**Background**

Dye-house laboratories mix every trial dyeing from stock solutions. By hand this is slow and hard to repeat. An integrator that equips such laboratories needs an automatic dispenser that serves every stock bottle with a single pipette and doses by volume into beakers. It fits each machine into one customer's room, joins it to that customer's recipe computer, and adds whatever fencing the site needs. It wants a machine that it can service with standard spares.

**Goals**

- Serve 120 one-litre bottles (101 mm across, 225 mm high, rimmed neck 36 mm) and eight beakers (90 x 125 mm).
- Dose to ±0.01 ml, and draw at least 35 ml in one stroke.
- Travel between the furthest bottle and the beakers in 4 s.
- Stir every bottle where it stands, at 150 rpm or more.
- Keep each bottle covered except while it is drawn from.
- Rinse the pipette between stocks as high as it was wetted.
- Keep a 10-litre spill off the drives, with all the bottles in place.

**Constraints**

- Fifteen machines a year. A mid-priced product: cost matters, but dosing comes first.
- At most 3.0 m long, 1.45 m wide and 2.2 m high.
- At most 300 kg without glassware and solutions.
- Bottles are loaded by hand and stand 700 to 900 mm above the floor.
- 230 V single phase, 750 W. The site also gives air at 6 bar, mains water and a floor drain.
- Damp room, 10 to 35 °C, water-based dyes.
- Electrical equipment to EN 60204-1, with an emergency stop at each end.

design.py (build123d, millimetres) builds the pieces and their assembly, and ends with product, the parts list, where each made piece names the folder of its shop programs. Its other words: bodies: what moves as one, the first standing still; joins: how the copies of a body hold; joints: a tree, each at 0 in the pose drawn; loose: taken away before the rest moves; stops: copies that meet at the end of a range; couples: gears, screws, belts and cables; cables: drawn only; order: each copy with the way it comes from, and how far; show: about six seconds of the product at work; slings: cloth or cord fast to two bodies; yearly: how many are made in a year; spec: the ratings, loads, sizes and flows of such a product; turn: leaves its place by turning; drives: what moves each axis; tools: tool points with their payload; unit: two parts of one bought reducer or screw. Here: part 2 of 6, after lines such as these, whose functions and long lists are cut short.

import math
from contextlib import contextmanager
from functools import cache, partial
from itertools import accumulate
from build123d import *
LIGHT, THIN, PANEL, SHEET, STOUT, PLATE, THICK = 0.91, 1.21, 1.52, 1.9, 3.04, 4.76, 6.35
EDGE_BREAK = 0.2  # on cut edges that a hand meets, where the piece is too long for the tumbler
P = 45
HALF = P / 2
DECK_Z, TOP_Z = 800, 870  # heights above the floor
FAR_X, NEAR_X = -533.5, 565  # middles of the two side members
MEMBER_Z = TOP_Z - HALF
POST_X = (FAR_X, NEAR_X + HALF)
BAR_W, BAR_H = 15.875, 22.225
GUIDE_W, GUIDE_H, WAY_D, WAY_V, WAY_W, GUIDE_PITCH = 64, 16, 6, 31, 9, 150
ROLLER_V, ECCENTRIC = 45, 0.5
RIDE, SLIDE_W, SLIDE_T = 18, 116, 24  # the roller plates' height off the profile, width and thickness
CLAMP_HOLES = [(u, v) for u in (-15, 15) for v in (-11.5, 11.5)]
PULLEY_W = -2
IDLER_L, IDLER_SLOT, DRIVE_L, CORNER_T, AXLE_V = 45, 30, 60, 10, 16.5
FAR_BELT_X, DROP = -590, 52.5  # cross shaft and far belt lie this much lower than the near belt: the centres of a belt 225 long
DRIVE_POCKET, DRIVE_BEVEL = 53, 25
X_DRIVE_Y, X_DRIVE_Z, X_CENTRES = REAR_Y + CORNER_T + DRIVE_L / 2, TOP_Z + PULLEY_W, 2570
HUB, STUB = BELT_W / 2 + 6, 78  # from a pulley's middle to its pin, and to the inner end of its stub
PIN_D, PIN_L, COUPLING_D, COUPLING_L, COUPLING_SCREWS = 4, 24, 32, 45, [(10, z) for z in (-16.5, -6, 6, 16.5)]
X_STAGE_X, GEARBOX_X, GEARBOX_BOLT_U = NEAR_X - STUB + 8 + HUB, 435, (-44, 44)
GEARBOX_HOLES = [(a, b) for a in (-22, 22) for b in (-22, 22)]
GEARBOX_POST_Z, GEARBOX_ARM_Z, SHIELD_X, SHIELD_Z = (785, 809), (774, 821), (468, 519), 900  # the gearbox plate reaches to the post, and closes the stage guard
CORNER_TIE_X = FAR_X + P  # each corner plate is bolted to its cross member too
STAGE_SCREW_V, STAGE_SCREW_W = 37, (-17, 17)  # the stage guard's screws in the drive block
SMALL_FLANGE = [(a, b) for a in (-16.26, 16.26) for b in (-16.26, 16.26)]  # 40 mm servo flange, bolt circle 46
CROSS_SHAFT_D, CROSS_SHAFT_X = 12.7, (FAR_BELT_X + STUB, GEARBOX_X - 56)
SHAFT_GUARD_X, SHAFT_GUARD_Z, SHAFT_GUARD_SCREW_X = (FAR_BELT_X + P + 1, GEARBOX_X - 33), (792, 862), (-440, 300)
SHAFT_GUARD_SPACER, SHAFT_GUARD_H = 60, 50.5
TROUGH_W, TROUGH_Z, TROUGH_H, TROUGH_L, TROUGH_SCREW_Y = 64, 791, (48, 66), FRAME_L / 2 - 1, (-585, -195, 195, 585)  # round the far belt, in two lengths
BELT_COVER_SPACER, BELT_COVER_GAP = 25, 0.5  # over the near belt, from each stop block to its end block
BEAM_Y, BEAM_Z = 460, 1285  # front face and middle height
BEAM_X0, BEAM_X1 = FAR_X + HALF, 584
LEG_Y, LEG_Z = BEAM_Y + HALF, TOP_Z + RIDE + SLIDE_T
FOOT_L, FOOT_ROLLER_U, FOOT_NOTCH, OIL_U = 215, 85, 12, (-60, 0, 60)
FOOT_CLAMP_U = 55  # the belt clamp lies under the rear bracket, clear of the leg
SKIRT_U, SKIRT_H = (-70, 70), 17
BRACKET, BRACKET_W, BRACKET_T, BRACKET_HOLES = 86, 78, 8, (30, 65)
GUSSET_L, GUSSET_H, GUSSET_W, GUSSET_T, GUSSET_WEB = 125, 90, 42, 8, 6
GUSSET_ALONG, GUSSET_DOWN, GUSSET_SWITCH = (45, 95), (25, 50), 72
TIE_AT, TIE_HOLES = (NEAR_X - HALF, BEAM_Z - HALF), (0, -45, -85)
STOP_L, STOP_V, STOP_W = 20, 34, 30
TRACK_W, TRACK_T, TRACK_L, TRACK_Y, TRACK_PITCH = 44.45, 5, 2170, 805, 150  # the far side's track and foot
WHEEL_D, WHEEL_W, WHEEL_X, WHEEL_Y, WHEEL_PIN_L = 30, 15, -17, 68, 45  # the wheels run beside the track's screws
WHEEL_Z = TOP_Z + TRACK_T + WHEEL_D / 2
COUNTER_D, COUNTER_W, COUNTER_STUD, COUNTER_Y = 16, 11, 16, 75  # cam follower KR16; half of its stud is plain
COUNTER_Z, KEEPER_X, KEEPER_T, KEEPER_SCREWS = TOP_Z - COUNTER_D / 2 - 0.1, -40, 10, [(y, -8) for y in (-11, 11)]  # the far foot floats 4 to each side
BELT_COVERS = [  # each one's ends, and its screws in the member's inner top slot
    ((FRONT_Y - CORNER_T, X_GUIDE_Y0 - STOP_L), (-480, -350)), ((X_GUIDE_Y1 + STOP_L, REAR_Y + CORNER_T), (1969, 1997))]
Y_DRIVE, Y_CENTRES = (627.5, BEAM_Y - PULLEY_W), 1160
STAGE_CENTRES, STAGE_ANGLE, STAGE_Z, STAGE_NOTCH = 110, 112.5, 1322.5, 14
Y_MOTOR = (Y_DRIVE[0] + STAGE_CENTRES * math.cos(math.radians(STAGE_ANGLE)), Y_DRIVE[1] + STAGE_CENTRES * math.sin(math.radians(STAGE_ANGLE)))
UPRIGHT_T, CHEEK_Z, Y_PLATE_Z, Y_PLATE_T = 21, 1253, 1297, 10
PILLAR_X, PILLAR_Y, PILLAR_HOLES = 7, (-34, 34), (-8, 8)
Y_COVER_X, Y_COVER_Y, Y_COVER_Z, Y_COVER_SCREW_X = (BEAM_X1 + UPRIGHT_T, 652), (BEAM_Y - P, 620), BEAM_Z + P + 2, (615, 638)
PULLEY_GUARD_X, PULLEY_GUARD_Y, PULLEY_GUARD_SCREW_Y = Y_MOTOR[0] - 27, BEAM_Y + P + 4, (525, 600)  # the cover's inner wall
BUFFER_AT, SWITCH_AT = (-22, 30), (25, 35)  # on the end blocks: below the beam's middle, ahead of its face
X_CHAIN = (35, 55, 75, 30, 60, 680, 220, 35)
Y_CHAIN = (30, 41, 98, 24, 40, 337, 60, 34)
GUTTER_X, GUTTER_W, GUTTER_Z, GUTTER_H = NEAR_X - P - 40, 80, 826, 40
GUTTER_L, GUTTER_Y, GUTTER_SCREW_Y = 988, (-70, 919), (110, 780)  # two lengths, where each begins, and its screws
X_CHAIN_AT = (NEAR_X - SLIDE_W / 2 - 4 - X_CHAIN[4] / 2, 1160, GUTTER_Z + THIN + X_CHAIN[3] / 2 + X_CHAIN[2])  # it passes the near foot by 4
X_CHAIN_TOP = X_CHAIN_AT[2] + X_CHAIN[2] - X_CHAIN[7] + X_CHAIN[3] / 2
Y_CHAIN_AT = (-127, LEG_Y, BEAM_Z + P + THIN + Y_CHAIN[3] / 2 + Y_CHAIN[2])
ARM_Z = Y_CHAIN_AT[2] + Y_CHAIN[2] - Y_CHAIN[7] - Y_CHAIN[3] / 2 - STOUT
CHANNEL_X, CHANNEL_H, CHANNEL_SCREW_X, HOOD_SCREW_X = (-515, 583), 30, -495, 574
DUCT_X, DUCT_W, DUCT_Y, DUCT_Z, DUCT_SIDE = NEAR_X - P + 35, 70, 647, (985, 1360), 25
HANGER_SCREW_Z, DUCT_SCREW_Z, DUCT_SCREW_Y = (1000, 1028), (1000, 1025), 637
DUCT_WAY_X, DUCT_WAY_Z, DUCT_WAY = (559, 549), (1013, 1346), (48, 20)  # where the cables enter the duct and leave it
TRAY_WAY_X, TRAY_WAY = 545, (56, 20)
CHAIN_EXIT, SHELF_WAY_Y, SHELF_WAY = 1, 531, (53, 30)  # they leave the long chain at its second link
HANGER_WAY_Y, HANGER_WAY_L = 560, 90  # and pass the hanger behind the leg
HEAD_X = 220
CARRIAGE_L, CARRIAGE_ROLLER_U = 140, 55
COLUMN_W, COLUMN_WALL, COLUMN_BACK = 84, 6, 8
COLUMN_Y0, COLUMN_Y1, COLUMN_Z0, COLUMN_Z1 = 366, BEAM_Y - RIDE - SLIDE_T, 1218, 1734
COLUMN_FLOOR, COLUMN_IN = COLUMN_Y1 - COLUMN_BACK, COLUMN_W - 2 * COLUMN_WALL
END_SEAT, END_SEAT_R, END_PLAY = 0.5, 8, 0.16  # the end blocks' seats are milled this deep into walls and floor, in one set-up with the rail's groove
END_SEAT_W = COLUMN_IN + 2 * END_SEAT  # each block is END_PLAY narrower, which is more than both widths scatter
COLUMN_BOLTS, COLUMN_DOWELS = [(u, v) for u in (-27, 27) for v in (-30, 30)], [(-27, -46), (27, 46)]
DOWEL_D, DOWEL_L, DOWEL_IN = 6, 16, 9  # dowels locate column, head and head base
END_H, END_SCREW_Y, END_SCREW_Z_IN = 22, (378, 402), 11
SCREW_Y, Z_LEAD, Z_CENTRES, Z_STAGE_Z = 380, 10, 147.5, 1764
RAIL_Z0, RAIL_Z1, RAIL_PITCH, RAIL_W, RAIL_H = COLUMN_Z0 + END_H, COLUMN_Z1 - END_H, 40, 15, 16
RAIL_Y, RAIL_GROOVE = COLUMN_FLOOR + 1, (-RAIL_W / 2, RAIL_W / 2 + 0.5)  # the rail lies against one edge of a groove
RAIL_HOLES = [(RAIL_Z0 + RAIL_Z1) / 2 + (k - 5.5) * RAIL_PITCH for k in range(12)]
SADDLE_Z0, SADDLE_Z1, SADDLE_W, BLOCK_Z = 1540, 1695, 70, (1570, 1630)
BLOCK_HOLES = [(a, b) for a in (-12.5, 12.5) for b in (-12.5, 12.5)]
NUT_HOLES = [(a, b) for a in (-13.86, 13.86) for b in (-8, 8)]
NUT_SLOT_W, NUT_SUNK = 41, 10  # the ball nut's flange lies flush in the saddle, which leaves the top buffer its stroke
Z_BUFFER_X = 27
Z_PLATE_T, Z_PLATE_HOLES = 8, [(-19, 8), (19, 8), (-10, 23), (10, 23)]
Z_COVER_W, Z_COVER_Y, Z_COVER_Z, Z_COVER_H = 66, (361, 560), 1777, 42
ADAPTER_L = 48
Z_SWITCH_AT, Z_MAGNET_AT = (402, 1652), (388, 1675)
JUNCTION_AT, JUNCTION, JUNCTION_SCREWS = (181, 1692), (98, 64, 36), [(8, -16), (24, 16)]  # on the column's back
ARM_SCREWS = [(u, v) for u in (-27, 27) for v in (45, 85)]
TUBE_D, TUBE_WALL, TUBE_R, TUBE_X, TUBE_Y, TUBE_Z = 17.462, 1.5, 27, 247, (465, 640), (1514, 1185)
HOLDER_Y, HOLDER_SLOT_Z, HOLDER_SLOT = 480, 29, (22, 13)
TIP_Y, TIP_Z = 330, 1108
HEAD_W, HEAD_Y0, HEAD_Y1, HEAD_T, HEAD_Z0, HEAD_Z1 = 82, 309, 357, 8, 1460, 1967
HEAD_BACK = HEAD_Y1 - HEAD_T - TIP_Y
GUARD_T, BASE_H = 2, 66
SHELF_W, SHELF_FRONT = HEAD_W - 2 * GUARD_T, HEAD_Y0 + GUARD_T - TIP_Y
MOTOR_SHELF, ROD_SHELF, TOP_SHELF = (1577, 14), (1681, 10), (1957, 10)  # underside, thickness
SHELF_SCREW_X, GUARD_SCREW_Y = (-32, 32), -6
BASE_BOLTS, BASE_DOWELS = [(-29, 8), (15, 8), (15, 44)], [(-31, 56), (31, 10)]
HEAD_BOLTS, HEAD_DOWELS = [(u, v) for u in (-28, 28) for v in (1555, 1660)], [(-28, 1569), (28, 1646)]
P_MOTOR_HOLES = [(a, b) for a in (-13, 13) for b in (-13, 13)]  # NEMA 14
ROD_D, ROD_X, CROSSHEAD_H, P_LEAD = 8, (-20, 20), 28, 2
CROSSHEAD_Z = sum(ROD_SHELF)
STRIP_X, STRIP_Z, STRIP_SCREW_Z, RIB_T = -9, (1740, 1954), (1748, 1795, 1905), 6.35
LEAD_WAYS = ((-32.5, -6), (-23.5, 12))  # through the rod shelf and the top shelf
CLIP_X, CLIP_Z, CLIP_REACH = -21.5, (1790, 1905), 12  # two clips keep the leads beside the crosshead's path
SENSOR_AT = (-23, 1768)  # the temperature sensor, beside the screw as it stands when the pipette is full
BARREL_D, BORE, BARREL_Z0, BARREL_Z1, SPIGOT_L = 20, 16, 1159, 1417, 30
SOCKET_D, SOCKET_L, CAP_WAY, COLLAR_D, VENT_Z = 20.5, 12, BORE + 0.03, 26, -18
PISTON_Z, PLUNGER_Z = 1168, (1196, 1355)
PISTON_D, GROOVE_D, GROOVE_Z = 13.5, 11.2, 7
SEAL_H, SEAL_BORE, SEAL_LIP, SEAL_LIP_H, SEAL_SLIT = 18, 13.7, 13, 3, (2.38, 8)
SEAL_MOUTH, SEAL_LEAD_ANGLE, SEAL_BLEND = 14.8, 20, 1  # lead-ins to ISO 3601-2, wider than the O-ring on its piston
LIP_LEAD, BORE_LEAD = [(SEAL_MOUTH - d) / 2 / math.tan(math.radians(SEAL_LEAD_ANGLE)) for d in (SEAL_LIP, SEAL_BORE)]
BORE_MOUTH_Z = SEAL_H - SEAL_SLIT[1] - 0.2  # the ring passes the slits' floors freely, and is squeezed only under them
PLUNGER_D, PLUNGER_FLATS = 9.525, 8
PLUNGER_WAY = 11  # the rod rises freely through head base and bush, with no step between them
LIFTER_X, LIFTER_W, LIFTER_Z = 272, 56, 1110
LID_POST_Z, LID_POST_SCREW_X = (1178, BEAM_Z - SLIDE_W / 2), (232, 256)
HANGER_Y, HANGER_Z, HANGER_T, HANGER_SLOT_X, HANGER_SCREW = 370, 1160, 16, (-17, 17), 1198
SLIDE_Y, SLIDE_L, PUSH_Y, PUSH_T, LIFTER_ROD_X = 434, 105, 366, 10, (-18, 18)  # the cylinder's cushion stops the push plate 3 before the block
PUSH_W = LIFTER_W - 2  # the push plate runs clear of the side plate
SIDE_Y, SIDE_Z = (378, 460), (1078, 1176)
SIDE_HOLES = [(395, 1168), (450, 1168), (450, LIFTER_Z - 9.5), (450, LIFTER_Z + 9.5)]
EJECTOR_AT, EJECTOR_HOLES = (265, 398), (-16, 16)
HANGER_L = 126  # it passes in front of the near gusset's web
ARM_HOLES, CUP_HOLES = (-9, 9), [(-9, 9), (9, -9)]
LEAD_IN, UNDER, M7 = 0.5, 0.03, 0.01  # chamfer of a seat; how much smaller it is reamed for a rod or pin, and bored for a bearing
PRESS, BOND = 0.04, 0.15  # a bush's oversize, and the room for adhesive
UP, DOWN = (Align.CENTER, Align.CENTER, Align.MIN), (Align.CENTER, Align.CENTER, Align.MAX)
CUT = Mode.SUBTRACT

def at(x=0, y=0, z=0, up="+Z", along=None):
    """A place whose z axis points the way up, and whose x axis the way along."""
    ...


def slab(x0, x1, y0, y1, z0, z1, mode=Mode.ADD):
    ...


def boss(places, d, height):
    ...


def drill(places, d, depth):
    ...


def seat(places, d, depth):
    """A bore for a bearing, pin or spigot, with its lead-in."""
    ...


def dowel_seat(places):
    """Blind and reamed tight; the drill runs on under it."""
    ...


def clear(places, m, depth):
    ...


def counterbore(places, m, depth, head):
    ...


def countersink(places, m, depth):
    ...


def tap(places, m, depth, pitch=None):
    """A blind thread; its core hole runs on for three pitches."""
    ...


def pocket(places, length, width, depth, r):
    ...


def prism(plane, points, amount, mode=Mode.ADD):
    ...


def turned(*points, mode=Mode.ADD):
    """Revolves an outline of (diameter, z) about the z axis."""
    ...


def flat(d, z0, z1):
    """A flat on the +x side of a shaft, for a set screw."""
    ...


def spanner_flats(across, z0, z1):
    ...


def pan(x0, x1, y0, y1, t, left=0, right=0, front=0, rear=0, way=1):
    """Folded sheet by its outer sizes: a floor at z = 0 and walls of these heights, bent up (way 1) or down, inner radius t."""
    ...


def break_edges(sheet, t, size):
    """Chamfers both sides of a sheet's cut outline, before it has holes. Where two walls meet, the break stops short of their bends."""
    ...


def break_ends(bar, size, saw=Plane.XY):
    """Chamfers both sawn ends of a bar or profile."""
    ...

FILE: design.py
def make_drive_block():
    """Its pocket opens only toward the frame. The stage belt goes on to the lower pulley past its bevelled edge."""
    top, low = PULLEY_W + DRIVE_L / 2, DRIVE_BEVEL - P
    with BuildPart() as block:
        prism(Plane.YZ, [(-P, top), (-P, low), (low, -P), (-low, -P), (P, low), (P, top)], DRIVE_L)
        pocket([at(0, 0, PULLEY_W, "-X")], 24, 45, DRIVE_POCKET, 6)
        pocket([at(0, 0, PULLEY_W, "-X")], 42, 30, DRIVE_POCKET, 6)
        outer = partial(at, DRIVE_L, up="+X")
        clear([outer(v, -HALF) for v in (-HALF, HALF)], 8, DRIVE_L)
        cheeks = [at(DRIVE_L / 2, P, PULLEY_W, "+Y"), at(DRIVE_L / 2, -P, PULLEY_W, "-Y")]
        seat(cheeks, 28 - M7, 8)
        drill(cheeks, 22, 30)
        tap([outer(STAGE_SCREW_V, w) for w in STAGE_SCREW_W], 4, 9)
        drill([outer(v, PULLEY_W) for v in (-HUB, HUB)], PIN_D + 1, DRIVE_L - DRIVE_POCKET)  # the pulley's pin is knocked out through one of these
    return block.part


def make_corner_plate():
    """Carries the far belt's blocks beside the frame; its origin lies on the belt's plane, level with the frame's top."""
    with BuildPart() as plate:
        inner, tie = FAR_X - FAR_BELT_X, CORNER_TIE_X - FAR_BELT_X
        prism(Plane.XY, [(-P, -2 * P), (inner + HALF, -2 * P), (tie + 15, -P), (tie + 15, 0), (-P, 0)], CORNER_T)
        pocket([at(0, PULLEY_W - DROP + side * 18.6, CORNER_T) for side in (-1, 1)], 25, 7, CORNER_T, 3.5)  # too narrow for a finger to follow the belt
        drill([at(v, -HALF - DROP, CORNER_T) for v in (-HALF, HALF)], 8, CORNER_T)
        clear([at(inner, -HALF - w, CORNER_T) for w in (0, P)] + [at(tie, -HALF, CORNER_T)], 8, CORNER_T)
    return plate.part


def make_gearbox_plate():
    """Its origin faces the cross shaft. It ties the rear member to the near post, and slides on both to tension the stage belt."""
    axis = X_DRIVE_Z - DROP
    slot, post, shield = MEMBER_Z - axis, GEARBOX_X - POST_X[1], SHIELD_Z - axis
    (low, high), (inner, outer) = [z - axis for z in GEARBOX_ARM_Z], [GEARBOX_X - x for x in SHIELD_X]
    with BuildPart() as plate:
        prism(Plane.XY, [(52, low), (52, slot + 16), (inner, slot + 16), (inner, shield), (outer, shield), (outer, high), (post - 15, high), (post - 15, low)], CORNER_T)
        fillet([plate.edges().filter_by(Axis.Z).sort_by_distance(corner)[0] for corner in ((inner, slot + 16, 0), (outer, high, 0))], 6)
        countersink([at(a, b, 0, "-Z") for a, b in GEARBOX_HOLES], 5, CORNER_T)
        slots = [(u, slot) for u in GEARBOX_BOLT_U] + [(post, z - axis) for z in GEARBOX_POST_Z]
        pocket([at(u, v, CORNER_T, along="+Y") for u, v in slots], 15, 9, CORNER_T, 4.5)
    return plate.part


def make_stage_guard():
    """Its origin lies behind the cross shaft, at the drive block's inner edge. The gearbox covers the slot by which it passes the shaft."""
    inner = NEAR_X - P - SHIELD_X[0] - 1
    with BuildPart() as guard:
        pan(0.5, inner, 0, DROP + 30, THIN, right=60, rear=60, way=-1)
        pan(-17.5, inner, -26, 15, THIN, left=60, right=60, front=60, way=-1)  # under the block's bevel it is closed on both sides
        slab(-14, 0.5, 6, DROP + 25, -THIN, 0)
        pocket([at(inner, 0, -60, "+X", "+Z")], 76, 18, THIN, 9)
        clear([at(STAGE_SCREW_V - P, w - PULLEY_W + DROP) for w in STAGE_SCREW_W], 4, THIN)
    return guard.part


def make_shaft_guard(edge_break=EDGE_BREAK):
    """Lies on its back: x is the machine's x, y the height above the floor."""
    with BuildPart() as guard:
        pan(*SHAFT_GUARD_X, *SHAFT_GUARD_Z, THIN, front=SHAFT_GUARD_H, rear=SHAFT_GUARD_H)
        break_edges(guard, THIN, edge_break)
        clear([at(x, MEMBER_Z, THIN) for x in SHAFT_GUARD_SCREW_X], 5, THIN)
    return guard.part


def make_belt_trough(edge_break=EDGE_BREAK):
    """Its origin lies on the far member's outer face."""
    with BuildPart() as trough:
        pan(-TROUGH_W, 0, -TROUGH_L / 2, TROUGH_L / 2, THIN, *TROUGH_H)
        break_edges(trough, THIN, edge_break)
        clear([at(0, y, MEMBER_Z - TROUGH_Z, "+X") for y in TROUGH_SCREW_Y], 5, THIN)
    return trough.part


def belt_cover(ends, screws_y, edge_break=0):
    """Its origin lies on its top, over the belt; y is the machine's y."""
    with BuildPart() as cover:
        pan(-GUIDE_W / 2, GUIDE_W / 2, ends[0] + BELT_COVER_GAP, ends[1] - BELT_COVER_GAP, THIN, *[BELT_COVER_SPACER + THIN] * 2, way=-1)
        break_edges(cover, THIN, edge_break)
        clear([at(-HALF, y) for y in screws_y], 5, THIN)
    return cover.part


def make_front_belt_cover(edge_break=EDGE_BREAK):
    return belt_cover(*BELT_COVERS[0], edge_break)


def make_rear_belt_cover():
    return belt_cover(*BELT_COVERS[1])


def pin_holes(heights):
    """Across a 12 mm shaft, for the spring pins of its pulleys."""
    drill([at(6, 0, z, "+X") for z in heights], PIN_D, 12)


def stub_shaft(z0, z1, pins):
    with BuildPart() as shaft:
        turned((0, z0), (11, z0), (12, z0 + LEAD_IN), (12, z1 - LEAD_IN), (11, z1), (0, z1))
        pin_holes(pins)
    return shaft.part


def make_belt_stub():
    return stub_shaft(-P, STUB, (-HUB, STUB - 8))


def make_cross_shaft():
    """Its couplings slide back on its ends, and it lifts out."""
    length, end = CROSS_SHAFT_X[1] - CROSS_SHAFT_X[0], COUPLING_L + 2
    with BuildPart() as shaft:
        turned((0, 0), (11, 0), (12, LEAD_IN), (12, end), (CROSS_SHAFT_D, end), (CROSS_SHAFT_D, length - end), (12, length - end), (12, length - LEAD_IN), (11, length), (0, length))
    return shaft.part


def make_stop_block():
    with BuildPart() as block:
        slab(0, STOP_L, -P, P, 0, RIDE + SLIDE_T)
        pocket([at(STOP_L, 0, 15, "+X")], 22, 12, STOP_L, 4)
        counterbore([at(STOP_L / 2, v, RIDE + SLIDE_T) for v in (-HALF, HALF)], 6, RIDE + SLIDE_T, 7)
        drill([at(STOP_L, STOP_V, STOP_W, "+X")], 6, STOP_L)
        drill([at(STOP_L, -STOP_V, STOP_W, "+X")], 8, STOP_L)
    return block.part


# ---------------------------------------------------------------- bridge
def roller_studs(roller_u):
    return [(u, v) for u in (-roller_u, roller_u) for v in (-ROLLER_V, ROLLER_V)]


def roller_plate(length, roller_u, notch, clamp_u=0):
    """Rides on four track rollers; the land between its two notches backs the belt clamp."""
    with BuildPart() as plate:
        slab(-length / 2, length / 2, -SLIDE_W / 2, SLIDE_W / 2, 0, SLIDE_T)
        pocket([at(clamp_u + side * (length / 2 + 35), 0, 0, "-Z") for side in (-1, 1)], length, 26, notch, 6)
        seat([at(u, v, 0, "-Z") for u, v in roller_studs(roller_u)], 10, 13)
        clear([at(u, v, SLIDE_T) for u, v in roller_studs(roller_u)], 6, SLIDE_T)
        counterbore([at(clamp_u + u, v, SLIDE_T) for u, v in CLAMP_HOLES], 4, SLIDE_T, 6)
    return plate.part


def make_near_foot():
    with BuildPart() as foot:
        add(roller_plate(FOOT_L, FOOT_ROLLER_U, FOOT_NOTCH, FOOT_CLAMP_U))
        counterbore([at(u, v, SLIDE_T) for u, v in roller_studs(FOOT_ROLLER_U)], 6, 7, 6.5)
        drill([at(side * (HALF + BRACKET_HOLES[1]), v, SLIDE_T) for side in (-1, 1) for v in (-HALF, HALF)], 8, SLIDE_T)
        tap([at(u, -SLIDE_W / 2, 15, "-Y") for u in OIL_U], 5, 10)  # plugs of the oil ways, whose bores are left out
        tap([at(u, -SLIDE_W / 2, 3.5, "-Y") for u in SKIRT_U], 3, 6)
    return foot.part


def make_roller_skirt(edge_break=EDGE_BREAK):
    with BuildPart() as skirt:
        slab(-FOOT_L / 2, FOOT_L / 2, 4 - SKIRT_H, 4, 0, THIN)
        break_edges(skirt, THIN, edge_break)
        clear([at(u, 0, THIN) for u in SKIRT_U], 3, THIN)
    return skirt.part


def make_far_foot():
    wing, low = FAR_BELT_X - FAR_X, TOP_Z + TRACK_T + 3 - LEG_Z
    with BuildPart() as foot:
        slab(KEEPER_X, HALF, -95, 95, low, 0)
        slab(wing - 20, 0, HALF - 30, HALF + 26, -SLIDE_T, 0)
        fillet([e for e in foot.edges().filter_by(Axis.Z) if abs(e.center().X - KEEPER_X) < 0.1 and abs(e.center().Y) < 90], 6)
        pocket([at(WHEEL_X, y, 0, along="+Y") for y in (-WHEEL_Y, WHEEL_Y)], 42, WHEEL_W + 0.4, -low, 5)
        seat([at(KEEPER_X, y, WHEEL_Z - LEG_Z, "-X") for y in (-WHEEL_Y, WHEEL_Y)], 10 - UNDER, HALF - KEEPER_X)
        counterbore([at(0, y, low, "-Z") for y in (-HALF, HALF)], 8, -low, 9)
        counterbore([at(wing + v, HALF + u) for u, v in CLAMP_HOLES], 4, SLIDE_T, 6)
        drill([at(KEEPER_X, side * COUNTER_Y + y, z, "-X") for side in (-1, 1) for y, z in KEEPER_SCREWS], 5, WHEEL_X - KEEPER_X)
    return foot.part


def make_keeper():  # holds a counter roller under the track
    """Its origin lies on the far foot's outer face, level with its top. It slides on its screws to set the roller's gap."""
    roller = COUNTER_Z - LEG_Z
    with BuildPart() as keeper:
        slab(-KEEPER_T, 0, -19, 19, roller - 10, 0)
        pocket([at(0, y, z, "+X", "+Z") for y, z in KEEPER_SCREWS], 8.5, 5.5, KEEPER_T, 2.75)
        seat([at(0, 0, roller, "+X")], 6, KEEPER_T)  # H7 for the plain shank of a KR16's stud
    return keeper.part


def make_clamp_block():  # reaches down from the far foot to its belt
    with BuildPart() as block:
        slab(-25, 25, -16, 16, 0, DROP)
        clear([at(u, v, DROP) for u, v in CLAMP_HOLES], 4, DROP)
    return block.part


def make_gusset():
    """Its corner is the origin; x runs along the beam, z up."""
    with BuildPart() as gusset:
        prism(Plane.XZ.offset(-GUSSET_W / 2), [(0, 0), (GUSSET_L, 0), (GUSSET_L, -GUSSET_T), (GUSSET_T + 4, -GUSSET_H), (0, -GUSSET_H)], GUSSET_W)
        pocket([at(GUSSET_T + 75, -GUSSET_W / 2, -GUSSET_T - 75, "-Y")], 150, 150, GUSSET_W - GUSSET_WEB, 6)
        clear([at(x) for x in GUSSET_ALONG], 8, GUSSET_T)
        clear([at(0, 0, -z, "-X") for z in GUSSET_DOWN], 8, GUSSET_T)
        drill([at(0, 0, -GUSSET_SWITCH, "-X")], 8, GUSSET_T)
    return gusset.part


def make_near_gusset():
    """The web of each gusset lies at the rear."""
    with BuildPart() as gusset:
        add(make_gusset())
        mirror(about=Plane.XZ, mode=Mode.REPLACE)
    return gusset.part


def make_tie_plate():
    with BuildPart() as plate:
        slab(-20, 20, TIE_HOLES[-1] - 16, 16, 0, PLATE)
        clear([at(0, z, PLATE) for z in TIE_HOLES], 8, PLATE)
    return plate.part


def make_y_drive_block():
    """Its origin is the middle of the beam's front edge at the near end."""
    x, y, cheek = Y_DRIVE[0] - BEAM_X1, Y_DRIVE[1] - BEAM_Y, CHEEK_Z - BEAM_Z
    with BuildPart() as block:
        slab(0, UPRIGHT_T, -P, P, -P, P)
        slab(0, UPRIGHT_T, -4, P, P - STAGE_NOTCH, P, CUT)  # the stage belt passes here, and no finger
        slab(0, x + 22, 2 - P, P, -P, cheek)
        pocket([at(0, y, 0, "-X")], 45, 22, UPRIGHT_T, 6)
        counterbore([at(UPRIGHT_T, HALF, z, "+X") for z in (-HALF, HALF)], 8, UPRIGHT_T, 9)
        tap([at(0, -BUFFER_AT[1], -BUFFER_AT[0], "-X")], 4, 11)
        seat([at(x, y, cheek)], 26 - M7, 8)
        drill([at(x, y, cheek)], 20, P)
        drill([at(x + PILLAR_X + a, y + b, cheek) for a in PILLAR_HOLES for b in PILLAR_Y], 5, P + cheek)
    return block.part


def make_pillar():
    with BuildPart() as pillar:
        slab(-15, 15, -8, 8, 0, Y_PLATE_Z - CHEEK_Z)
        clear([at(a, 0, Y_PLATE_Z - CHEEK_Z) for a in PILLAR_HOLES], 5, Y_PLATE_Z - CHEEK_Z)
    return pillar.part


def make_y_motor_plate():
    x, y, rear = Y_MOTOR[0] - Y_DRIVE[0], Y_MOTOR[1] - Y_DRIVE[1], Y_COVER_Y[1] - THIN - Y_DRIVE[1]
    inner, front = PULLEY_GUARD_X - Y_DRIVE[0], PULLEY_GUARD_Y - Y_DRIVE[1]
    with BuildPart() as plate:
        prism(Plane.XY, [(-21, -44), (22, -44), (22, rear - 2), (20, rear), (inner + 2, rear), (inner, rear - 2), (inner, front), (-21, front)], Y_PLATE_T)
        fillet(plate.edges().filter_by(Axis.Z).sort_by_distance((-21, front, 0))[0], 6)
        seat([at(up="-Z")], 26 - M7, 8)
        drill([at(up="-Z")], 20, Y_PLATE_T)
        clear([at(PILLAR_X + a, b, Y_PLATE_T) for a in PILLAR_HOLES for b in PILLAR_Y], 5, Y_PLATE_T)
        pocket([at(x, y, Y_PLATE_T, along="+Y")], 33, 30.2, Y_PLATE_T, 15.1)  # the gearbox slides to tension the belt
        pocket([at(x + a, y + b, Y_PLATE_T, along="+Y") for a, b in SMALL_FLANGE], 7.5, 4.5, Y_PLATE_T, 2.25)
        tap([at(a - Y_DRIVE[0], rear, Y_PLATE_T / 2, "+Y") for a in Y_COVER_SCREW_X], 4, 9)
        tap([at(inner, b - Y_DRIVE[1], Y_PLATE_T / 2, "-X") for b in PULLEY_GUARD_SCREW_Y], 4, 9)
    return plate.part


def make_y_shaft():
    low, high, top = CHEEK_Z - BEAM_Z, Y_PLATE_Z - BEAM_Z, STAGE_Z + 6.5 - BEAM_Z
    with BuildPart() as shaft:
        turned((0, low - 9), (9, low - 9), (10, low - 8.5), (10, low), (12, low), (12, high), (10, high), (10, top - LEAD_IN), (9, top), (0, top))
        pin_holes([-HUB])
        flat(10, top - 21.5, top - 13.5)
    return shaft.part


def make_y_cover(edge_break=EDGE_BREAK):
    """Its origin is the near front corner of its top."""
    (x0, x1), (y0, y1) = Y_COVER_X, Y_COVER_Y
    with BuildPart() as cover:
        pan(x0 - x1, 0, 0, y1 - y0, THIN, right=90, front=90, rear=90, way=-1)
        prism(Plane.XY.offset(-THIN), [(x0 - x1, 6), (x0 - x1, y1 - y0 - 6), (556 - x1, y1 - y0 - 6), (556 - x1, 2 * P + 3), (BEAM_X1 - x1, 2 * P + 3), (BEAM_X1 - x1, 6)], THIN)
        break_edges(cover, THIN, edge_break)
        clear([at(x - x1, y1 - y0, Y_PLATE_Z + Y_PLATE_T / 2 - Y_COVER_Z, "+Y") for x in Y_COVER_SCREW_X], 4, THIN)
    return cover.part


def make_pulley_guard():
    """Closes the cover's inner side and rear round the motor's pulley. It lies on its inner wall: x is the machine's y, y its height."""
    with BuildPart() as guard:
        pan(PULLEY_GUARD_Y, Y_COVER_Y[1], Y_PLATE_Z, Y_COVER_Z - 2, THIN, right=Y_COVER_X[0] - PULLEY_GUARD_X)
        clear([at(y, Y_PLATE_Z + Y_PLATE_T / 2, THIN) for y in PULLEY_GUARD_SCREW_Y], 4, THIN)
    return guard.part


# ---------------------------------------------------------------- cable ways
@cache
def chain_pivots(pitch, links, radius, height, width, upper, level, drop):
    """The pivots about the middle of the loop, from the moving end to the fixed one."""
    knee = (level - upper, radius - drop)
    lower = pitch * links - level - math.dist(knee, (0, radius)) - math.pi * radius
    path = Wire([*Polyline((-upper, radius - drop), knee, (0, radius)).edges(), ThreePointArc((0, radius), (radius, 0), (0, -radius)).edge(), Line((0, -radius), (-lower, -radius)).edge()])
    return [tuple(path @ (k / links))[:2] for k in range(links + 1)]


def chain_ends(chain):
    """Along the chain: where the moving and the fixed end link are screwed."""
    pivots = chain_pivots(*chain)
    return [(a[0] + b[0]) / 2 for a, b in (pivots[:2], pivots[-2:])]


X_CHAIN_ENDS = [X_CHAIN_AT[1] + a for a in chain_ends(X_CHAIN)]
Y_CHAIN_ENDS = [Y_CHAIN_AT[0] - a for a in chain_ends(Y_CHAIN)]
X_CHAIN_HOLES, Y_CHAIN_HOLES = (-22, 22), (0,)


def make_gutter(edge_break=EDGE_BREAK):
    with BuildPart() as gutter:
        pan(-GUTTER_W / 2, GUTTER_W / 2, 0, GUTTER_L, THIN, left=GUTTER_H, right=GUTTER_H)
        break_edges(gutter, THIN, edge_break)
        clear([at(GUTTER_W / 2, y, MEMBER_Z - GUTTER_Z, "+X") for y in GUTTER_SCREW_Y], 5, THIN)
        drill([at(-GUTTER_W / 2, y, MEMBER_Z - GUTTER_Z, "-X") for y in GUTTER_SCREW_Y], 12, THIN)
        clear([at(X_CHAIN_AT[0] - GUTTER_X + v, X_CHAIN_ENDS[1] - GUTTER_Y[0], THIN) for v in X_CHAIN_HOLES], 4, THIN)
    return gutter.part


def make_chain_hanger():
    """A shelf on the near leg's inner face, under which the long chain ends."""
    with BuildPart() as hanger:
        pan(-82, 0, -HALF - 2, 200, SHEET, right=68)
        clear([at(0, 0, z - X_CHAIN_TOP, "+X") for z in HANGER_SCREW_Z], 6, SHEET)
        clear([at(0, DUCT_SCREW_Y - LEG_Y, z - X_CHAIN_TOP, "+X") for z in DUCT_SCREW_Z], 4, SHEET)
        pocket([at(0, HANGER_WAY_Y - LEG_Y, DUCT_WAY_Z[0] - X_CHAIN_TOP, "+X")], HANGER_WAY_L, 20, SHEET, 10)
        pocket([at(X_CHAIN_AT[0] - NEAR_X + P, SHELF_WAY_Y - LEG_Y, SHEET)], *SHELF_WAY, SHEET, SHELF_WAY[1] / 2)
        clear([at(X_CHAIN_AT[0] - NEAR_X + P + v, X_CHAIN_ENDS[0] - LEG_Y, SHEET) for v in X_CHAIN_HOLES], 4, SHEET)
    return hanger.part


def make_duct(edge_break=EDGE_BREAK):
    """Lies on its front: y is the height above the floor."""
    with BuildPart() as duct:
        pan(-DUCT_W / 2, DUCT_W / 2, *DUCT_Z, THIN, left=DUCT_SIDE, right=DUCT_SIDE)
        break_edges(duct, THIN, edge_break)
        clear([at(DUCT_W / 2, z, DUCT_SCREW_Y - DUCT_Y + DUCT_SIDE, "+X") for z in DUCT_SCREW_Z], 4, THIN)
        pocket([at(DUCT_X - x, z, THIN) for x, z in zip(DUCT_WAY_X, DUCT_WAY_Z)], *DUCT_WAY, THIN, DUCT_WAY[1] / 2)
    return duct.part


def make_hood(edge_break=EDGE_BREAK):
    with BuildPart() as hood:
        pan(-DUCT_W / 2 - THIN, DUCT_W / 2 + THIN, BEAM_Y + P + 2 - DUCT_Y, 0, THIN, left=29, right=29, way=-1)
        slab(-10, 28, BEAM_Y + 6 - DUCT_Y, -50, -THIN, 0)
        break_edges(hood, THIN, edge_break)
        clear([at(HOOD_SCREW_X - DUCT_X, LEG_Y - DUCT_Y)], 5, THIN)
    return hood.part


def make_chain_tray(edge_break=EDGE_BREAK):
    with BuildPart() as tray:
        pan(*CHANNEL_X, -HALF, HALF, THIN, front=CHANNEL_H, rear=CHANNEL_H)
        break_edges(tray, THIN, edge_break)
        clear([at(x, 0, THIN) for x in (CHANNEL_SCREW_X, Y_CHAIN_ENDS[1], HOOD_SCREW_X)], 5, THIN)
        pocket([at(TRAY_WAY_X, HALF, DUCT_WAY_Z[1] - BEAM_Z - P, "+Y")], *TRAY_WAY, THIN, TRAY_WAY[1] / 2)
    return tray.part


def make_chain_arm():
    with BuildPart() as arm:
        pan(-COLUMN_W / 2, 0, 0, BEAM_Y + P - COLUMN_Y1, STOUT, front=100)
        slab(0, COLUMN_W / 2, 0, STOUT, 10, 100)
        clear([at(u, 0, v, "-Y") for u, v in ARM_SCREWS], 5, STOUT)
        clear([at(Y_CHAIN_ENDS[0] - HEAD_X, LEG_Y - COLUMN_Y1, STOUT)], 5, STOUT)
        clear([at(TUBE_X - HEAD_X, 0, TUBE_Z[0] - ARM_Z, "-Y")], 6, STOUT)
    return arm.part


def make_tube_holder():
    """The hoses enter by its side and leave by the tube that is bonded into its mouth."""
    length, socket = HOLDER_Y - COLUMN_Y1 - STOUT, TUBE_Y[0] - COLUMN_Y1 - STOUT
    with BuildPart() as holder:
        turned((0, 0), (22, 0), (22, length - 1), (20, length), (17.6, length), (17.6, socket), (14.5, socket), (14.5, 17), (0, 17))
        tap([at(up="-Z")], 6, 11)
        pocket([at(11, 0, HOLDER_SLOT_Z, "+X", "+Z")], *HOLDER_SLOT, 11, HOLDER_SLOT[1] / 2)
    return holder.part


def make_hose_tube():
    run, fall = TUBE_Y[1] - TUBE_Y[0], TUBE_Z[0] - TUBE_Z[1]
    with BuildPart() as tube:
        with BuildLine():
            FilletPolyline((0, 0, 0), (0, run, 0), (0, run, -fall), radius=TUBE_R)
        with BuildSketch(Plane.XZ):
            Circle(TUBE_D / 2)
            Circle(TUBE_D / 2 - TUBE_WALL, mode=CUT)
        sweep()
    return tube.part


# ---------------------------------------------------------------- carriage and column
def make_carriage_plate():
    with BuildPart() as plate:
        add(roller_plate(CARRIAGE_L, CARRIAGE_ROLLER_U, SLIDE_T))
        drill([at(u, v, SLIDE_T) for u, v in COLUMN_BOLTS], 6, SLIDE_T)
        dowel_seat([at(u, v, SLIDE_T) for u, v in COLUMN_DOWELS])
        tap([at(x - HEAD_X, -SLIDE_W / 2, SLIDE_T / 2, "-Y") for x in LID_POST_SCREW_X], 5, 13)
    return plate.part


def column_section():
    with BuildSketch() as section:
        RectangleRounded(COLUMN_W, COLUMN_Y1 - COLUMN_Y0, 1, align=(Align.CENTER, Align.MAX))
        with Locations((0, -COLUMN_BACK)):
            Rectangle(COLUMN_IN, COLUMN_Y1, align=(Align.CENTER, Align.MAX), mode=CUT)
    return section.sketch


END_SCREWS = [(side, y, z) for side in (-1, 1) for y in END_SCREW_Y for z in (COLUMN_Z0 + END_SCREW_Z_IN, COLUMN_Z1 - END_SCREW_Z_IN)]

def make_column(edge_break=EDGE_BREAK):
    """Its origin is the middle of its back's lower edge."""
    length = COLUMN_Z1 - COLUMN_Z0
    back = lambda u, z: at(u, 0, z - COLUMN_Z0, "+Y")
    side = lambda s, y, z: at(s * COLUMN_W / 2, y - COLUMN_Y1, z - COLUMN_Z0, "+X" if s > 0 else "-X")
    with BuildPart() as column:
        extrude(column_section(), length)
        break_ends(column, edge_break)
        slab(*RAIL_GROOVE, -COLUMN_BACK, RAIL_Y - COLUMN_Y1, 0, length, CUT)
        pocket([at(0, COLUMN_Y0 - COLUMN_Y1, z, "-Y") for z in (0, length)], END_SEAT_W, 2 * (END_H + END_SEAT_R), COLUMN_FLOOR + END_SEAT - COLUMN_Y0, END_SEAT_R)
        drill([back(0, z) for z in RAIL_HOLES], 3, COLUMN_BACK)
        clear([back(u, BEAM_Z + v) for u, v in COLUMN_BOLTS] + [back(TUBE_X - HEAD_X, TUBE_Z[0])], 6, COLUMN_BACK)
        drill([back(u, ARM_Z + v) for u, v in ARM_SCREWS], 5, COLUMN_BACK)
        clear([side(*screw) for screw in END_SCREWS], 5, COLUMN_WALL)
        seat([back(u, BEAM_Z + v) for u, v in COLUMN_DOWELS], DOWEL_D + UNDER, COLUMN_BACK)
        drill([side(1, Z_SWITCH_AT[0], Z_SWITCH_AT[1] + 25)], 4, COLUMN_WALL)
        drill([back(JUNCTION_AT[0] - HEAD_X + u, JUNCTION_AT[1] + v) for u, v in JUNCTION_SCREWS], 4, COLUMN_BACK)
        drill([back(u, BEAM_Z + v) for u, v in CLAMP_HOLES], 8, COLUMN_BACK)  # a key reaches the belt clamp's screws
    return column.part


def column_end():
    """A block that closes the column; its origin lies on the ball screw's axis, its inner face at z = 0."""
    half = (END_SEAT_W - END_PLAY) / 2
    with BuildPart() as block:
        slab(-half, half, COLUMN_Y0 - SCREW_Y, COLUMN_FLOOR + END_SEAT - SCREW_Y, 0, END_H)
        tap([at(s * half, y - SCREW_Y, END_H - END_SCREW_Z_IN, "+X" if s > 0 else "-X") for s in (-1, 1) for y in END_SCREW_Y], 5, 10)
        tap([at(Z_BUFFER_X, 8, 0, "-Z")], 4, 11)
    return block.part


def make_column_top():
    with BuildPart() as block:
        add(column_end())
        seat([at(z=END_H)], 22 - M7, 14)
        drill([at(z=END_H)], 17, END_H)
        tap([at(a, b, END_H) for a, b in Z_PLATE_HOLES], 5, 10)
    return block.part


def make_column_foot():
    with BuildPart() as block:
        add(column_end())
        seat([at(up="-Z")], 22 - M7, 8)
        drill([at(up="-Z")], 12, 12)
    return block.part


def make_saddle():
    front, rear, height = HEAD_Y1 - SCREW_Y, RAIL_Y - RAIL_H - SCREW_Y, SADDLE_Z1 - SADDLE_Z0
    with BuildPart() as saddle:
        slab(-SADDLE_W / 2, SADDLE_W / 2, front, rear, 0, height)
        slab(-NUT_SLOT_W / 2, NUT_SLOT_W / 2, front, rear, height - NUT_SUNK, height, CUT)
        seat([at(z=height - NUT_SUNK)], 24, 32)
        drill([at(z=height)], 14, height)
        tap([at(a, b, height - NUT_SUNK) for a, b in NUT_HOLES], 4, 11.5)
        counterbore([at(a, front, z + b - SADDLE_Z0, "-Y") for z in BLOCK_Z for a, b in BLOCK_HOLES], 3, rear - front, rear - front - 12.5)
        tap([at(u, front, z - SADDLE_Z0, "-Y") for u, z in HEAD_BOLTS], 5, 13)
        dowel_seat([at(u, front, z - SADDLE_Z0, "-Y") for u, z in HEAD_DOWELS])
        drill([at(SADDLE_W / 2, Z_MAGNET_AT[0] - SCREW_Y, Z_MAGNET_AT[1] - SADDLE_Z0, "+X")], 8.2, 5)  # the home switch's magnet
    return saddle.part


def make_z_motor_plate():
    front, rear = Z_COVER_Y[0] + THIN - SCREW_Y, Z_COVER_Y[1] - THIN - SCREW_Y
    with BuildPart() as plate:
        slab(2 - Z_COVER_W / 2, Z_COVER_W / 2 - 2, front, rear, 0, Z_PLATE_T)
        drill([at(z=Z_PLATE_T)], 18, Z_PLATE_T)
        clear([at(a, b, Z_PLATE_T) for a, b in Z_PLATE_HOLES], 5, Z_PLATE_T)
        pocket([at(0, Z_CENTRES, Z_PLATE_T, along="+Y")], 20, 17, Z_PLATE_T, 8.5)  # the adapter slides to tension the belt
        pocket([at(a, Z_CENTRES + b, Z_PLATE_T, along="+Y") for a, b in SMALL_FLANGE], 7.5, 4.5, Z_PLATE_T, 2.25)
        tap([at(20, front, Z_PLATE_T / 2, "-Y"), at(20, rear, Z_PLATE_T / 2, "+Y")], 3, 7)
    return plate.part


def make_z_cover(edge_break=EDGE_BREAK):
    low = COLUMN_Z1 + Z_PLATE_T / 2 - Z_COVER_Z
    with BuildPart() as cover:
        pan(-Z_COVER_W / 2, Z_COVER_W / 2, *[y - SCREW_Y for y in Z_COVER_Y], THIN, *[Z_COVER_H] * 4, way=-1)
        break_edges(cover, THIN, edge_break)
        clear([at(20, y - SCREW_Y, low, up) for y, up in zip(Z_COVER_Y, ("-Y", "+Y"))], 3, THIN)
    return cover.part


def z_adapter_blank():
    with BuildPart() as blank:
        turned((30, 0), (56, 0), (56, 8), (36, 8), (36, ADAPTER_L - 7), (56, ADAPTER_L - 7), (56, ADAPTER_L), (23 - M7, ADAPTER_L), (22 - M7, ADAPTER_L - LEAD_IN),
               (22 - M7, ADAPTER_L - 7), (19, ADAPTER_L - 7), (19, 3), (30, 3))  # the recess takes a 40 mm servo's pilot
    return blank.part


def make_z_adapter():
    with BuildPart() as adapter:
        add(z_adapter_blank())
        Box(43, 43, ADAPTER_L, align=UP, mode=Mode.INTERSECT)
        drill([at(a, b, ADAPTER_L) for a, b in SMALL_FLANGE], 4, 7)
        drill([at(a, b, 0, "-Z") for a, b in SMALL_FLANGE], 4, 8)
        drill([at(18, 0, 16, "+X")], 8, 18)
    return adapter.part


def make_z_stub():
    top = Z_STAGE_Z + 6 - COLUMN_Z1 + ADAPTER_L
    with BuildPart() as stub:
        turned((8, 8), (17, 8), (17, 33), (12, 33), (12, ADAPTER_L - 7), (8, ADAPTER_L - 7), (8, top - 21), (6, top - 21), (6, top - LEAD_IN), (5, top), (0, top), (0, 28), (8, 28))
        drill([at(8.5, 0, 16, "+X")], 4, 8.5)
        flat(6, top - 20, top - 13)
    return stub.part


# ---------------------------------------------------------------- dosing head: origins on the pipette's axis
SHELVES = (MOTOR_SHELF, ROD_SHELF, TOP_SHELF)
P_SWITCH_AT = (-29, CROSSHEAD_Z + 12)


def make_head_plate():
    front, back = partial(at, y=HEAD_BACK, up="-Y"), partial(at, y=HEAD_BACK + HEAD_T, up="+Y")
    with BuildPart() as plate:
        slab(-HEAD_W / 2, HEAD_W / 2, HEAD_BACK, HEAD_BACK + HEAD_T, 0, HEAD_Z1 - HEAD_Z0)
        drill([front(u, z=z) for u, z in BASE_BOLTS], 5, HEAD_T)
        clear([front(u, z=z - HEAD_Z0) for u, z in HEAD_BOLTS], 5, HEAD_T)
        countersink([back(u, z=z + t / 2 - HEAD_Z0) for u in SHELF_SCREW_X for z, t in SHELVES], 4, HEAD_T)
        drill([front(STRIP_X, z=z - HEAD_Z0) for z in STRIP_SCREW_Z], 3, HEAD_T)
        drill([front(P_SWITCH_AT[0], z=P_SWITCH_AT[1] + 25 - HEAD_Z0), front(SENSOR_AT[0], z=SENSOR_AT[1] - HEAD_Z0)] + [front(CLIP_X, z=z - HEAD_Z0) for z in CLIP_Z], 4, HEAD_T)
        seat([front(u, z=z) for u, z in BASE_DOWELS] + [back(u, z=z - HEAD_Z0) for u, z in HEAD_DOWELS], DOWEL_D + UNDER, HEAD_T)
    return plate.part


def make_head_base():
    with BuildPart() as base:
        slab(-HEAD_W / 2, HEAD_W / 2, HEAD_Y0 - TIP_Y, HEAD_BACK, 0, BASE_H)
        seat([at(up="-Z")], BARREL_D, SPIGOT_L)
        seat([at(z=BASE_H)], 14, 12)
        drill([at(z=BASE_H)], PLUNGER_WAY, BASE_H)
        counterbore([at(u, HEAD_Y0 - TIP_Y, z, "-Y") for u, z in BASE_BOLTS], 5, HEAD_BACK + TIP_Y - HEAD_Y0, 6)
        dowel_seat([at(u, HEAD_BACK, z, "+Y") for u, z in BASE_DOWELS])
        drill([at(-HEAD_W / 2, 0, 20, "-X")], 6.6, 22)
        drill([at(-HEAD_W / 2, 0, 20, "-X")], 6, HEAD_W / 2)
    return base.part


def shelf(t, guard_screws=True):
    with BuildPart() as plate:
        slab(-SHELF_W / 2, SHELF_W / 2, SHELF_FRONT, HEAD_BACK, 0, t)
        chamfer(plate.edges().filter_by(Axis.Z).group_by(Axis.Y)[0], GUARD_T)
        tap([at(u, HEAD_BACK, t / 2, "+Y") for u in SHELF_SCREW_X], 4, 9)
        if guard_screws:
            tap([at(s * SHELF_W / 2, GUARD_SCREW_Y, t / 2, "+X" if s > 0 else "-X") for s in (-1, 1)], 3, 7)
    return plate.part


def make_motor_shelf():
    t = MOTOR_SHELF[1]
    with BuildPart() as plate:
        add(shelf(t))
        seat([at(z=t)], 22, t)  # NEMA 14 pilot
        counterbore([at(a, b, 0, "-Z") for a, b in P_MOTOR_HOLES], 3, t, 6)
    return plate.part


def make_rod_shelf():
    t = ROD_SHELF[1]
    with BuildPart() as plate:
        add(shelf(t, guard_screws=False))
        drill([at(z=t)], 10, t)
        seat([at(x, 0, t) for x in ROD_X], ROD_D - UNDER, t)
        drill([at(*LEAD_WAYS[0], t)], 10, t)
    return plate.part


def make_top_shelf():
    t = TOP_SHELF[1]
    with BuildPart() as plate:
        add(shelf(t))
        seat([at(x, 0, 0, "-Z") for x in ROD_X], ROD_D, t - 3)
        drill([at(*LEAD_WAYS[1], t)], 10, t)
    return plate.part


def make_crosshead():
    with BuildPart() as crosshead:
        slab(-29, 29, -14, 10, 0, CROSSHEAD_H)
        seat([at(x, 0, CROSSHEAD_H) for x in ROD_X], 12, CROSSHEAD_H)
        seat([at(up="-Z")], 6, CROSSHEAD_H)
        drill([at(z=CROSSHEAD_H)], 15, 8)
    return crosshead.part


def make_head_rib():
    with BuildPart() as strip:
        slab(-BAR_W / 2, BAR_W / 2, 0, STRIP_Z[1] - STRIP_Z[0], 0, RIB_T)
        countersink([at(0, z - STRIP_Z[0], RIB_T) for z in STRIP_SCREW_Z], 3, RIB_T)
    return strip.part


def make_guard():
    """Lies on its front: y is the height above the floor."""
    with BuildPart() as guard:
        pan(-HEAD_W / 2, HEAD_W / 2, HEAD_Z0 + BASE_H, HEAD_Z1, GUARD_T, left=HEAD_Y1 - HEAD_T - HEAD_Y0, right=HEAD_Y1 - HEAD_T - HEAD_Y0)
        clear([at(s * HEAD_W / 2, z + t / 2, TIP_Y + GUARD_SCREW_Y - HEAD_Y0, "+X" if s > 0 else "-X") for s in (-1, 1) for z, t in (MOTOR_SHELF, TOP_SHELF)], 3, GUARD_T)
    return guard.part


def make_rod_bush():
    with BuildPart() as bush:
        turned((PLUNGER_WAY, -12), (13, -12), (14 + PRESS, -11), (14 + PRESS, 0), (20, 0), (20, 8), (17, 8), (17, 11), (20, 11), (20, 19), (17, 19), (17, 22), (20, 22), (20, 31), (18, 32),
               (PLUNGER_WAY, 32))
    return bush.part


def make_pipette_cap():
    """The barrel is bonded in on a mandrel that lines up the two bores. One set screw frees the pipette, which then draws off over the piston."""
    end = BARREL_Z1 - HEAD_Z0
    with BuildPart() as cap:
        turned((CAP_WAY, SPIGOT_L - LEAD_IN), (CAP_WAY + 2 * LEAD_IN, SPIGOT_L), (BARREL_D - 1, SPIGOT_L), (BARREL_D - 0.03, SPIGOT_L - 1), (BARREL_D - 0.03, VENT_Z + 4), (COLLAR_D, VENT_Z + 4),
               (COLLAR_D, VENT_Z - 4), (BARREL_D, VENT_Z - 4), (BARREL_D, end + 2), (23, end + 2), (23, end - SOCKET_L), (SOCKET_D, end - SOCKET_L), (SOCKET_D, end), (CAP_WAY, end))
        drill([at(-COLLAR_D / 2, 0, VENT_Z, "-X")], 3, COLLAR_D / 2)
    return cap.part


def make_pipette_tip():
    top = BARREL_Z0 - TIP_Z
    with BuildPart() as tip:
        turned((2, 0), (4, 0), (16, 18), (16, 28), (BARREL_D, 32), (BARREL_D, top), (BORE - 0.1, top), (BORE - 0.1, top + 8), (6, top + 8), (6, 15), (2, 15))
    return tip.part


def make_piston():
    top, neck = PLUNGER_Z[0] - PISTON_Z, SEAL_LIP - 0.2
    with BuildPart() as piston:
        turned((0, 2), (PISTON_D - 2, 2), (PISTON_D, 4), (PISTON_D, GROOVE_Z - 1), (GROOVE_D, GROOVE_Z - 1), (GROOVE_D, GROOVE_Z + 1), (PISTON_D, GROOVE_Z + 1), (PISTON_D, SEAL_H - SEAL_LIP_H),
               (neck, SEAL_H - SEAL_LIP_H), (neck, SEAL_H), (15.4, SEAL_H), (15.4, top), (3.8, top), (3.8, top + 2), (5, top + 2), (5, top + 9.4), (3.8, top + 10), (0, top + 10))
        spanner_flats(13, top - 7, top)
    return piston.part


def make_piston_seal():
    """A thin cap whose slit lip rides over the O-ring and snaps into the piston's neck; lip and bore each have a lead-in.
    It lies loose on the steel: only the O-ring, squeezed 17 %, presses its band on the glass."""
    band, relief = BORE + 0.06, BORE - 0.2
    with BuildPart() as seal:
        turned((0, 0), (BORE - 1.2, 0), (relief, 1.5), (relief, GROOVE_Z - 2.5), (band, GROOVE_Z - 1.5), (band, GROOVE_Z + 1.5), (relief, GROOVE_Z + 2.5), (relief, SEAL_H),
               (SEAL_MOUTH, SEAL_H), (SEAL_LIP, SEAL_H - LIP_LEAD), (SEAL_LIP, SEAL_H - SEAL_LIP_H), (SEAL_MOUTH, SEAL_H - SEAL_LIP_H),
               (SEAL_MOUTH, BORE_MOUTH_Z), (SEAL_BORE, BORE_MOUTH_Z - BORE_LEAD), (SEAL_BORE, 2), (0, 2))
        fillet(seal.edges().filter_by(GeomType.CIRCLE).sort_by_distance((SEAL_LIP / 2, 0, SEAL_H - LIP_LEAD))[0], SEAL_BLEND)
        with Locations(at(z=SEAL_H), at(z=SEAL_H, along="+Y")):
            Box(2 * BORE, *SEAL_SLIT, align=DOWN, mode=CUT)
    return seal.part


def make_plunger_rod():
    length = PLUNGER_Z[1] - PLUNGER_Z[0]
    with BuildPart() as rod:
        boss([at()], PLUNGER_D, length)
        tap([at(up="-Z"), at(z=length)], 5, 12)
        spanner_flats(PLUNGER_FLATS, length - 30, length - 20)
    return rod.part


# ---------------------------------------------------------------- lid lifter: origins on its middle plane
def make_lid_post():
    height = LID_POST_Z[1] - LID_POST_Z[0]
    with BuildPart() as post:
        slab(HEAD_X + 2 - LIFTER_X, LIFTER_W / 2, 10, BEAM_Y - RIDE - HANGER_Y, 0, height)
        slab(-LIFTER_W, LIFTER_W, 0, COLUMN_Y1 + 1 - HANGER_Y, COLUMN_Z0 - 2 - LID_POST_Z[0], height, CUT)
        slab(-LIFTER_W, -LIFTER_W / 2, 0, COLUMN_Y1 + 1 - HANGER_Y, 0, height, CUT)
        fillet(post.edges().filter_by(Axis.Z).sort_by_distance((-LIFTER_W / 2, COLUMN_Y1 + 1 - HANGER_Y, 10))[0], 8)
        counterbore([at(x - LIFTER_X, COLUMN_Y1 + SLIDE_T / 2 - HANGER_Y, 0, "-Z") for x in LID_POST_SCREW_X], 5, height, 20)
        tap([at(x, 10, HANGER_SCREW - LID_POST_Z[0], "-Y") for x in HANGER_SLOT_X], 6, 14)
    return post.part


def make_lid_hanger():
    top = COLUMN_Z0 - 2 - HANGER_Z
    with BuildPart() as hanger:
        slab(-LIFTER_W / 2, LIFTER_W / 2, 0, 10, 0, top)
        slab(-LIFTER_W / 2, LIFTER_W / 2, 0, HANGER_L, 0, HANGER_T)
        pocket([at(x, 0, top, "-Y", "+Z") for x in HANGER_SLOT_X], 2 * (top + HANGER_Z - HANGER_SCREW) + 11, 6.6, 10, 3.3)  # sets the cup's height
        tap([at(LIFTER_W / 2, y - HANGER_Y, z - HANGER_Z, "+X") for y, z in SIDE_HOLES[:2]], 4, 9)
        tap([at(EJECTOR_AT[0] - LIFTER_X + x, EJECTOR_AT[1] + 10 - HANGER_Y, 0, "-Z") for x in EJECTOR_HOLES], 3, 8)
    return hanger.part


def make_side_plate():
    """Lies flat: x is the machine's y, y its height."""
    with BuildPart() as plate:
        with BuildSketch():
            with Locations((sum(SIDE_Y) / 2, sum(SIDE_Z) / 2)):
                RectangleRounded(SIDE_Y[1] - SIDE_Y[0], SIDE_Z[1] - SIDE_Z[0], 4)
        extrude(amount=PLATE)
        countersink([at(y, z, PLATE) for y, z in SIDE_HOLES], 4, PLATE)
    return plate.part


def make_slide_block():
    with BuildPart() as block:
        slab(-LIFTER_W / 2, LIFTER_W / 2, 0, SLIDE_L, -14, 14)
        seat([at(x, y, 0, up) for x in LIFTER_ROD_X for y, up in ((0, "-Y"), (SLIDE_L, "+Y"))], 12, 12)
        drill([at(x, 0, 0, "-Y") for x in (0, *LIFTER_ROD_X)], 10, SLIDE_L)
        tap([at(0, SLIDE_L, 0, "+Y")], 16, 18, 1.5)  # nose of an ISO 6432 cylinder
        tap([at(LIFTER_W / 2, y - SLIDE_Y, z - LIFTER_Z, "+X") for y, z in SIDE_HOLES[2:]], 4, 9)
    return block.part


def make_push_plate():
    with BuildPart() as plate:
        slab(-PUSH_W / 2, PUSH_W / 2, 0, PUSH_T, -12, 12)
        seat([at(x, PUSH_T, 0, "+Y") for x in LIFTER_ROD_X], ROD_D - UNDER, PUSH_T)
        counterbore([at(up="-Y")], 4, PUSH_T, 4.5)
        tap([at(x, PUSH_T / 2, -12, "-Z") for x in ARM_HOLES], 3, 7)
    return plate.part


def make_cup_arm():
    """Its origin lies on the cup's axis."""
    x, y = LIFTER_X - HEAD_X, PUSH_Y - TIP_Y
    with BuildPart() as arm:
        with BuildSketch() as outline:
            Polygon((-15, -15), (15, -15), (x + 18, y - 4), (x + 18, y + PUSH_T), (x - 22, y + PUSH_T), (-15, 15), align=None)
            fillet(outline.vertices(), 3)
        extrude(amount=STOUT)
        clear([at(x + a, y + PUSH_T / 2, STOUT) for a in ARM_HOLES] + [at(a, b, STOUT) for a, b in CUP_HOLES], 3, STOUT)
    return arm.part
